**Kick-off: 100 mL bump trap adapter for rotary evaporators**

Our evaporator customers lose samples, and hours of cleaning, when a flask foams or boils over into the vapour duct. We need a bump trap that sits between duct and flask, catches the liquid and gives it back. It also carries and turns the flask.

**Fits between**
- Above: the duct's 24/40 ground cone. Below: a flask's 24/40 ground socket. Both are to ASTM E676: 24 mm at the wide end, 40 mm long, taper 1:10.
- Size 24 joint clips, which close behind a 33 mm socket rim and round a 22 mm neck above a 24 mm shoulder.

**Duty**
- Axis 30 to 45 degrees from level; 100 to 150 rpm, 300 at most; full vacuum.
- Carries a flask for good: 10 N, acting 75 mm beyond the trap's lower end.
- Meets water, ethanol, acetone and dichloromethane. Autoclaved at 121 °C with its joints apart; must take temperature steps of 100 K.

**Targets**
- At least 100 mL of room for foam and liquid.
- No straight path for thrown liquid into the duct.
- Vapour way nowhere tighter in area than a 12 mm bore.
- All caught liquid returns to the flask during the run. Stood upright, the trap drains empty.
- Cleaned by rinsing, with nothing to take apart. The user must see what is inside.
- At most 75 mm across, 210 mm long and 150 g.
- Runout between the two joints 1 mm at most.

**Making and money**
- 3,000 a year, from our own laboratory glassblowing shop.
- Factory cost 25 euros at most. There is no budget for dedicated moulds, and skilled bench time is our scarcest resource.

The designer's answer:

**What the trap has to carry**

The trap is a vessel and also a shaft. With the axis 30 degrees from level, the flask's 10 N puts 8.7 N across the axis, 75 mm beyond the lower end. Every millimetre of trap adds to that lever, and the bending reverses with each turn. I allow 7 MPa of lasting tension in the glass.

Vacuum is the milder load. It pushes each 24 mm joint home with 0.1 × π/4 × 24² = 45 N. At a friction of 0.4, a 1:10 taper then lets go at 45 × (0.4 − 0.05)/(0.4 + 0.05) = 35 N. The joints therefore drive the flask by friction and need no keys. The clips are the safeguard when vented.

The solvents and the need to see inside suit glass. Soda-lime expands about 2.7 times as much as borosilicate 3.3, and its thermal stress rises with that, so the 100 K step decides for borosilicate. Every piece is of this one glass, so the pieces can be fused without cement or gaskets.

**Stopping the jet**

The simplest trap is an empty bulb with a joint at each end. Even at the full 75 mm across, its lower bore would look straight into the duct, and a jet would cross without touching a wall. A bent inner tube would turn the jet, but it puts weight off the axis of a part that turns at up to 300 rpm.

I choose a straight tube that rises into the bulb and ends in a closed dome. Liquid strikes the dome and falls back, or leaves sideways through two opposed vents and meets the bulb's wall 20 mm away. The vents are 9.5 mm, at the height of the bulb's centre. Together they give 2 × 70.9 = 142 mm², against 113 mm² for a 12 mm bore. The dome stands almost 20 mm clear of the glass around the neck, so the vapour is not throttled again above it.

**Room for 100 mL**

Leaving the body as plain 32 mm tube with a 2.8 mm wall would save blowing a bulb. At the 210 mm length limit there is about 86 mm for the body, and a 26.4 mm bore holds 547 mm² × 86 mm = 47 mL even with nothing inside it. So the body is blown out to a sphere, 66 mm outside with a 2 mm wall. Its 62 mm inside holds 125 mL. The inner tube and the two ends take about 15 mL, which leaves 110 mL.

Vacuum stress in the sphere is 0.1 × 32/(2 × 2) = 0.8 MPa, in compression. A 3 mm wall, thickened outwards to keep the room, would bring the trap to about 147 g, almost the whole allowance, to strengthen a part that vacuum barely loads.

**Getting the liquid back**

With vents alone, the upright bulb would keep everything below their lower edges, about 38 mL. Two 6 mm drains at the foot of the inner tube let it out. Their sills lie 0.1 mm under the floor's lowest ring, so as drawn no step holds liquid back. The drains add 57 mm² to the vents' 142, so most of the vapour still takes the upper way. The holes' rims are fire-polished to a 0.8 mm radius, except where a drain's sill runs out into the seam.

**Three pieces, two seals**

The cost target and the scarce bench time decide how I divide the glass. A separate cone, stem and inner tube would need two more seals. I make them as one length of 22 mm tube with a 2 mm wall, which also gives the lower clip its neck. A solid ridge, 28 mm across, is gathered on this tube to meet the bulb's floor.

The upper socket could be drawn from the same tube as the bulb, saving a seal. But then a spoilt taper scraps a blown bulb too. I keep the socket separate and grind it loose. A blow mould would shape only the bulb and leave the seals and the grinding to do, so all three pieces are worked freehand or on the glass lathe.

Only tube is bought: 32 × 2.8 mm for bulb and socket, and 22 × 2 mm for the vapour tube. Clips belong to the evaporator.

**Keeping flame away from ground glass**

The tapers must be ground before assembly and must not soften afterwards. I leave 23 mm between the lower taper and the ring seal, and 20.5 mm of shank between the upper taper and its seal. The length adds up as 40 mm of cone, 23 of stem, 58.5 of bulb, 20.5 of shank and 40 of socket: 182 mm. The limit would allow longer gaps, but they would lengthen the flask's lever.

Grinding also shapes the ends. The cone's 24 mm shoulder stands 1 mm proud of the stem all round, so the wheel can run out. The socket has 2 mm of run-out past its small end, into a 20.5 mm bore that also clears the duct's 20 mm tip.

**Where it bends**

The stem is weakest just under the ring seal's blend, 133 mm from the load. There 8.7 × 133 = 1,157 N mm, over a section modulus of 577 mm³, gives 2.0 MPa. At the socket's waist, 26 mm outside and 20.5 inside, the lever is 214 mm: 8.7 × 214/1,059 = 1.8 MPa.

These are nominal values, and changes of shape raise them. The ring seal therefore has a 6 mm blend outside and 3 mm inside, and the bulb runs into the neck with a 12 mm blend. My estimate of the local peaks is 3.8 MPa at the ring seal and 4.8 MPa at the waist, still to be tested.

**Order of work**

1. Each loose piece is annealed, and each bulb's inside is gauged. The two tapers are ground, gauged and washed, then shielded.
2. The bulb goes in a cup chuck, and the socket's shank is fused to its top.
3. The socket becomes the handle in one lathe chuck. The vapour tube, held by its cone in the other, goes dome first through the floor until the ridge lies in the opening.
4. The ring seal is fused and worked smooth. Both joints are trued to one axis while it is soft.
5. The drains are checked, and the whole trap is annealed at 560 °C. No flame or wheel touches it after that.
6. It is checked for strain, joint size and leaks.

**Check against the brief**

- **Joints and clips:** met. Both tapers are 24 to 20 mm over 40 mm; the rim is 33 mm, the neck 22 mm and the shoulder 24 mm.
- **Room:** met as drawn, 110 mL against 100. The bulb is blown freehand, though, and 2 mm less across its inside would leave 98 mL, so each bulb must be gauged before it is fused.
- **No straight path:** met. The dome is closed on the axis. The vents cut 4 mm into its base, but the steepest straight line out through one is still about 12 mm off the axis at the duct's tip, whose radius is 10 mm. Nothing shuts the vapour way, though, so a very large boil-over can still pass.
- **Vapour way:** met, 142 mm² even with both drains flooded.
- **Return during the run:** missed. At 30 degrees liquid must rise over the drain's rounded inner lip, which lies 9.8 × 0.87 + 28.15 × 0.5 − 0.8 = 21.8 mm below the bulb's centre, while the wall reaches 31 mm. A pool 9.2 mm deep, about 7 mL, stays until the trap is tipped up. At 300 rpm the wall's acceleration is 31.4² × 0.031 = 31 m/s², three times gravity, so I expect liquid to cling there until the drive slows. Return at 100 to 150 rpm is to be tested. Before release the bulb's floor and drains must be reshaped to fall towards the stem even at 30 degrees, and the trap's length, mass and bending worked out again; the model still has the floor and drains that hold this pool. For the buyer: may liquid caught at 300 rpm wait until the drive slows?
- **Draining upright:** not shown. The drawn sills would leave only a film, but a seal worked by hand can't be relied on to keep their 0.1 mm drop. The reshaped drains need a deeper sill, and then a drain test.
- **Rinsing and seeing inside:** met for liquids; the bulb is clear. A brush cannot pass the dome, so dried solids must be soaked out.
- **Size and mass:** met, 66 mm across against 75, 182 mm long against 210, 120 g against 150.
- **Flask load:** to be tested. The estimate is 4.8 MPa against 7, and a 15 N flask would use up the margin.
- **Full vacuum:** 0.8 MPa in the bulb's wall; the fused trap is to be tested.
- **Solvents:** met; they touch only borosilicate glass.
- **Autoclave and 100 K steps:** to be tested.
- **Runout of 1 mm:** to be tested on each trap; it rests on the truing in step 4.
- **25 euros, 3,000 a year:** not costed, nor set against the shop's hours. One-piece tube work, two stock sizes and no moulds serve it. Bench minutes, tube and scrap for each trap must be worked out before release.

design.py (build123d, millimetres) builds the pieces and their assembly, and ends with product, the parts list, where each made piece names the folder of its shop programs. Its other words: joins: how the copies of a body hold; order: each copy with the way it comes from, and how far; stands: false if it is held, hung or bolted down; mounted: what a wall, door or bench holds; part_of: the larger machine; carries: the load of its use; yearly: how many are made in a year; spec: the ratings, loads, sizes and flows of such a product.

FILE: design.py
"""Bump trap for a rotary evaporator: 100 mL, 24/40 joints, with drain holes.

Three pieces of borosilicate glass, fused into one body by two seals. Each is an outside less its room, revolved about Z.
"""
from math import pi, sqrt

from build123d import *


GLASS = "borosilicate glass 3.3"
WALL = 2
BLEND = 2
OVERRUN = 1  # of a room past an open end

# Both joints: standard taper 24/40, ASTM E676
JOINT_D = 24
JOINT_L = 40
TAPER = 1 / 10  # on the diameter
JOINT_SMALL_D = JOINT_D - TAPER * JOINT_L
LEAD_IN = 0.6

# Vapour tube with its stem and cone, heights from the cone's tip
SHOULDER_Z = 40.5
SHOULDER_R = 1.5
STEM_Z = 42
TUBE_D = 22
TUBE_L = 104.5
BORE_D = TUBE_D - 2 * WALL
TIP_BORE_D = 16
TIP_BORE_BEVEL = 0.4
VENT_D, VENT_Z = 9.5, 93  # two, opposed
DRAIN_D = 6  # two, opposed, at the bulb's floor
SILL_DROP = 0.1  # of a drain under the floor's lowest ring, so that the bulb runs dry
HOLE_RIM_R = 0.8  # fire-polished; the flame also swells these rims a little
BULB_Z = 93  # the bulb's centre

# Ring seal: a solid ridge on the tube, worked smooth into the bulb's floor. Its round edge is drawn as it lies once fused
SEAL_BLEND = 6  # outside, into the stem
FLOOR_BLEND = 3  # inside, into the tube
RIDGE_D = TUBE_D + 2 * FLOOR_BLEND  # the seam runs in the floor's lowest ring

# Bulb, heights from its centre
BULB_D = 66
BULB_R = BULB_D / 2
SEAM_Z = 28.5  # the seal to the socket's shank

# Socket with its shank, heights from that seal
SHANK_D = 32.5
SHANK_WALL = 3
SHANK_BLEND = 12  # into the bulb
SHANK_SHOULDER_Z = 14.5
SHANK_SHOULDER_R = 7
SHOULDER_DROP = 1  # of that shoulder inside, for a full wall
WAIST_Z = 17.5
WAIST_D = 26
WAIST_BORE_D = 20.5  # clears the tip of the vapour duct
RUN_OUT = 2  # for the grinding wheel, past the taper's small end
SOCKET_L = 60.5
SOCKET_D = 29
BEAD_D = 33
BEAD_R = 3

FLOOR_Z = BULB_Z - sqrt((BULB_R - WALL - FLOOR_BLEND)**2 - (RIDGE_D / 2)**2) - FLOOR_BLEND
DRAIN_Z = FLOOR_Z - SILL_DROP + DRAIN_D / 2
SOCKET_Z = BULB_Z + SEAM_Z
LENGTH = SOCKET_Z + SOCKET_L


def corner(sketch, r, z):
    """The corner of a sketch that lies nearest to radius r and height z."""
    return sketch.vertices().sort_by_distance((r, z, 0))[0]


def cylinder(d, foot, top):
    """The half section of a cylinder."""
    with BuildSketch() as section, Locations((0, foot)):
        Rectangle(d / 2, top - foot, align=Align.MIN)
    return section.sketch


def domed(d, foot, top):
    """The half section of a cylinder that ends in a dome."""
    with BuildSketch() as section:
        with BuildLine():
            Polyline((0, top), (0, foot), (d / 2, foot), (d / 2, top - d / 2))
            CenterArc((0, top - d / 2), d / 2, 0, 90)
        make_face()
    return section.sketch


def revolved(outside, room):
    with BuildPart() as glass:
        with BuildSketch(Plane.XZ):
            add(outside)
            add(room, mode=Mode.SUBTRACT)
        revolve(axis=Axis.Z)
    return glass.part


def ball_outside():
    """The fused ball about its centre, blended into the stem below and the shank above."""
    with BuildSketch() as outside:
        Circle(BULB_R)
        split(bisect_by=Plane.YZ)
        add([cylinder(TUBE_D, -BULB_D, 0), cylinder(SHANK_D, 0, BULB_D)])
        fillet(corner(outside, TUBE_D / 2, -BULB_R), SEAL_BLEND)
        fillet(corner(outside, SHANK_D / 2, BULB_R), SHANK_BLEND)
    return outside.sketch


def ball_room():
    """The room in that ball, round the vapour tube and up into the shank."""
    room_r, bore_d = BULB_R - WALL, SHANK_D - 2 * SHANK_WALL
    with BuildSketch() as room:
        Circle(room_r)
        split(bisect_by=Plane.YZ)
        add(cylinder(bore_d, 0, BULB_D))
        add(domed(TUBE_D, -BULB_D, TUBE_L - BULB_Z), mode=Mode.SUBTRACT)
        fillet(corner(room, TUBE_D / 2, -room_r), FLOOR_BLEND)
        fillet(corner(room, bore_d / 2, room_r), SHANK_BLEND)
    return room.sketch


def vapour_tube_outside(stock=0):
    """Dome, ridge and stem, and the 24/40 cone with a shoulder for a joint clip. Stock for grinding lies on the taper only."""
    tip_r, stem_r, wide_z = JOINT_SMALL_D / 2 + stock, TUBE_D / 2, SHOULDER_Z - stock
    wide_r = tip_r + wide_z * TAPER / 2
    with BuildSketch() as outside:
        with Locations((0, BULB_Z)):
            add(ball_outside())
            add(ball_room(), mode=Mode.SUBTRACT)
        add(cylinder(RIDGE_D, STEM_Z, TUBE_L + OVERRUN), mode=Mode.INTERSECT)
        Polygon((0, 0), (tip_r, 0), (wide_r, wide_z), (stem_r, STEM_Z), (0, STEM_Z), align=None)
        chamfer(corner(outside, tip_r, 0), LEAD_IN + stock)
        fillet(corner(outside, wide_r, wide_z), SHOULDER_R)
        fillet(corner(outside, stem_r, STEM_Z), BLEND)
    return outside.sketch


def vapour_tube_room():
    tip_r, mouth_r = TIP_BORE_D / 2, TIP_BORE_D / 2 + TIP_BORE_BEVEL
    with BuildSketch() as room:
        Polygon((0, -OVERRUN), (mouth_r, -OVERRUN), (mouth_r, 0), (tip_r, TIP_BORE_BEVEL), (BORE_D / 2, STEM_Z), (0, STEM_Z), align=None)
        add(domed(BORE_D, STEM_Z, TUBE_L - WALL))
    return room.sketch


def make_vapour_tube():
    reach = RIDGE_D / 2 - HOLE_RIM_R  # of the polished rims: a drain's sill runs on into the seam
    with BuildPart() as tube:
        add(revolved(vapour_tube_outside(), vapour_tube_room()), rotation=(0, 0, 45))  # the revolve starts between the holes
        for plane, d, z in ((Plane.XZ, VENT_D, VENT_Z), (Plane.YZ, DRAIN_D, DRAIN_Z)):
            with BuildSketch(plane), Locations((0, z)):
                Circle(d / 2)
            extrude(amount=RIDGE_D, both=True, mode=Mode.SUBTRACT)
            fillet(tube.edges(Select.LAST).filter_by(GeomType.BSPLINE).filter_by_position(Axis.X, -reach, reach), HOLE_RIM_R)
    return tube.part


def bulb_outside():
    with BuildSketch() as outside:
        add(ball_outside())
        add(cylinder(2 * BULB_D, -BULB_R, SEAM_Z), mode=Mode.INTERSECT)
    return outside.sketch


def bulb_room():
    """Open at the top for the socket's shank, and in the floor for the tube's ridge."""
    with BuildSketch() as room:
        add([ball_room(), cylinder(RIDGE_D, -BULB_D, TUBE_L - BULB_Z + OVERRUN)])
        add(cylinder(2 * BULB_D, -BULB_R - OVERRUN, SEAM_Z + OVERRUN), mode=Mode.INTERSECT)
    return room.sketch


def make_bulb():
    return revolved(bulb_outside(), bulb_room())


def socket_outside():
    """The shank, flared to the bulb; its shoulder and waist; the socket's wall, with a rim bead for a joint clip."""
    shank_r, waist_r, bead_z = SHANK_D / 2, WAIST_D / 2, SOCKET_L - BEAD_R
    with BuildSketch() as outside:
        with Locations((0, -SEAM_Z)):
            add(ball_outside())
        add(cylinder(BULB_D, 0, SHANK_SHOULDER_Z), mode=Mode.INTERSECT)
        Polygon((0, SHANK_SHOULDER_Z), (shank_r, SHANK_SHOULDER_Z), (waist_r, WAIST_Z), (SOCKET_D / 2, bead_z), (0, bead_z), align=None)
        with Locations((0, bead_z)):
            SlotOverall(BEAD_D, 2 * BEAD_R)
        split(bisect_by=Plane.YZ)
        fillet(corner(outside, shank_r, SHANK_SHOULDER_Z), SHANK_SHOULDER_R)
        fillet([corner(outside, waist_r, WAIST_Z), corner(outside, SOCKET_D / 2, bead_z - BEAD_R)], BLEND)
    return outside.sketch


def socket_room(stock=0):
    """The 24/40 socket, with a lead-in at its mouth and a run-out in the waist. Stock for grinding lies on the taper only."""
    bore_r, waist_r, mouth_r, bevel = SHANK_D / 2 - SHANK_WALL, WAIST_BORE_D / 2, JOINT_D / 2 - stock, LEAD_IN + stock
    shoulder_z, waist_z, small_z, top = SHANK_SHOULDER_Z - SHOULDER_DROP, WAIST_Z - SHOULDER_DROP, SOCKET_L - JOINT_L, SOCKET_L + OVERRUN
    with BuildSketch() as room:
        with Locations((0, -SEAM_Z)):
            add(ball_room())
        add(cylinder(BULB_D, -OVERRUN, shoulder_z), mode=Mode.INTERSECT)
        Polygon((0, shoulder_z), (bore_r, shoulder_z), (waist_r, waist_z), (waist_r, small_z - RUN_OUT), (JOINT_SMALL_D / 2 - stock, small_z),
                (mouth_r - bevel * TAPER / 2, SOCKET_L - bevel), (mouth_r + bevel + OVERRUN, top), (0, top), align=None)
        fillet(corner(room, bore_r, shoulder_z), SHANK_SHOULDER_R - SHOULDER_DROP)
        fillet(corner(room, waist_r, waist_z), BLEND + SHOULDER_DROP)
    return room.sketch


def make_socket():
    return revolved(socket_outside(), socket_room())


if __name__ == "__main__":
    assembly = Compound(children=[
        Location((0, 0, BULB_Z)) * make_bulb(),  # Bulb-1
        Location((0, 0, 0)) * make_vapour_tube(),  # Vapour tube-1
        Location((0, 0, SOCKET_Z)) * make_socket(),  # Socket-1
    ])

# Handling: forces in N against travel in mm
WEIGHT = 1.2
FRICTION = 0.4  # ground glass, dry
HAND_PUSH = 15
VACUUM_PUSH = 0.1 * pi / 4 * JOINT_D**2  # 1 bar drives each taper home in every run, and it stays so when vented
RELEASE = round(VACUUM_PUSH * (FRICTION - TAPER / 2) / (FRICTION + TAPER / 2))
SEAT = [[0, WEIGHT], [JOINT_L - 0.2, WEIGHT], [JOINT_L, HAND_PUSH + WEIGHT]]
PART = [[0, RELEASE - WEIGHT], [0.2, -WEIGHT], [JOINT_L, -WEIGHT]]  # a straight pull; a hand also twists, with up to 450 N mm
CLIP_ON = [[0, 0], [6, 15], [11, 0], [13, -4], [15, 0]]
CLIP_OFF = [[0, 0], [3, 12], [7, 0], [10, -4], [15, 0]]
BY_SOCKET = {"grip": "Socket-1", "at": [0, 0, LENGTH - JOINT_L / 2]}
BY_STEM = {"grip": "Vapour tube-1", "at": [0, 0, (STEM_Z + BULB_Z - BULB_R) / 2]}

# A half-full 1 L flask on the cone, the axis 30 degrees from level; its weight acts past the cone's tip
FLASK = {"newtons": 10, "way": [0.87, 0, -0.5], "at": [0, 0, -75]}


def act(name, mate, grip, by, curve, source="worked"):
    return {"act": name, "mate": mate, **grip, "from": 0, "to": curve[-1][0], "by": [by], "curve": curve, "source": source}


product = {
    "name": "Bump trap, 100 mL, 24/40",
    "yearly": 3000,
    "stands": False,
    "part_of": "rotary evaporator",
    "mounted": ["Socket-1"],  # it hangs on the evaporator's tilted, turning duct, by its taper and a clip
    "pieces": {
        "Bulb": {"folder": "bulb", "material": GLASS, "finish": "clear"},
        "Vapour tube": {"folder": "vapour_tube", "material": GLASS, "finish": "clear"},  # grinding leaves its cone matt; one finish outside
        "Socket": {"folder": "socket", "material": GLASS, "finish": "clear", "inside": "#ece6e8 frosted glass"},  # the shank's bore stays clear; one finish inside
    },
    # Two flame seals on the glass lathe, each 20 or more from a ground taper. The fused trap is then annealed as one.
    "joins": [["Socket-1", "Bulb-1", "weld"], ["Vapour tube-1", "Bulb-1", "weld"]],
    "order": [
        {"put": ["Bulb-1"]},  # in a cup chuck, by its lower half
        {"put": ["Socket-1"], "from": [0, 0, 1], "travel": 20},  # chucked by its wall; from here on it is the bulb's handle
        {"put": ["Vapour tube-1"], "from": [0, 0, -1], "travel": 50},  # dome first, its cone in a lined joint holder
    ],
    "carries": [{"on": ["Vapour tube-1"], **FLASK}],
    "spec": {
        "size": [BULB_D, BULB_D, LENGTH],
        "grams": 120,
        "mates": [["Socket-1", "NS 24/40 socket"], ["Vapour tube-1", "NS 24/40 cone"]],
        "wetted": ["Vapour tube-1", "Bulb-1", "Socket-1"],
        "meets": ["water", "ethanol", "acetone", "dichloromethane", "autoclave"],
        "range_c": [-80, 200],
        "bar": -1,  # full vacuum; it is not for pressure inside
        "rpm": 300,
        "loads": [{"in": "Bulb-1", "bar": -1}, {"on": "Vapour tube-1", **FLASK}],
        "flows": [{"of": "solvent vapour", "bar": -1, "in": [0, 0, 2], "out": [0, 0, LENGTH - 2], "bore": 9}],
        "acts": [
            act("lift", "bench", BY_SOCKET, "weight", [[0, WEIGHT], [100, WEIGHT]]),  # it lies on its side there, and is also held to rinse
            act("ground joint: push the trap on the duct", "NS 24/40 cone", BY_SOCKET, "ground taper", SEAT),
            # In the next four the hand grips the flask or a clip, which are other ware; the stem is what the other hand holds
            act("ground joint: push the flask on", "NS 24/40 socket", BY_STEM, "ground taper", SEAT),
            act("spring clamp: snap a clip on each joint", "joint clip 24", BY_STEM, "bought clip", CLIP_ON, "usual values"),
            act("spring clamp: pull each clip off", "joint clip 24", BY_STEM, "bought clip", CLIP_OFF, "usual values"),
            act("ground joint: draw the flask off", "NS 24/40 socket", BY_STEM, "ground taper", PART),
            act("ground joint: draw the trap off the duct", "NS 24/40 cone", BY_SOCKET, "ground taper", PART),
        ],
    },
}
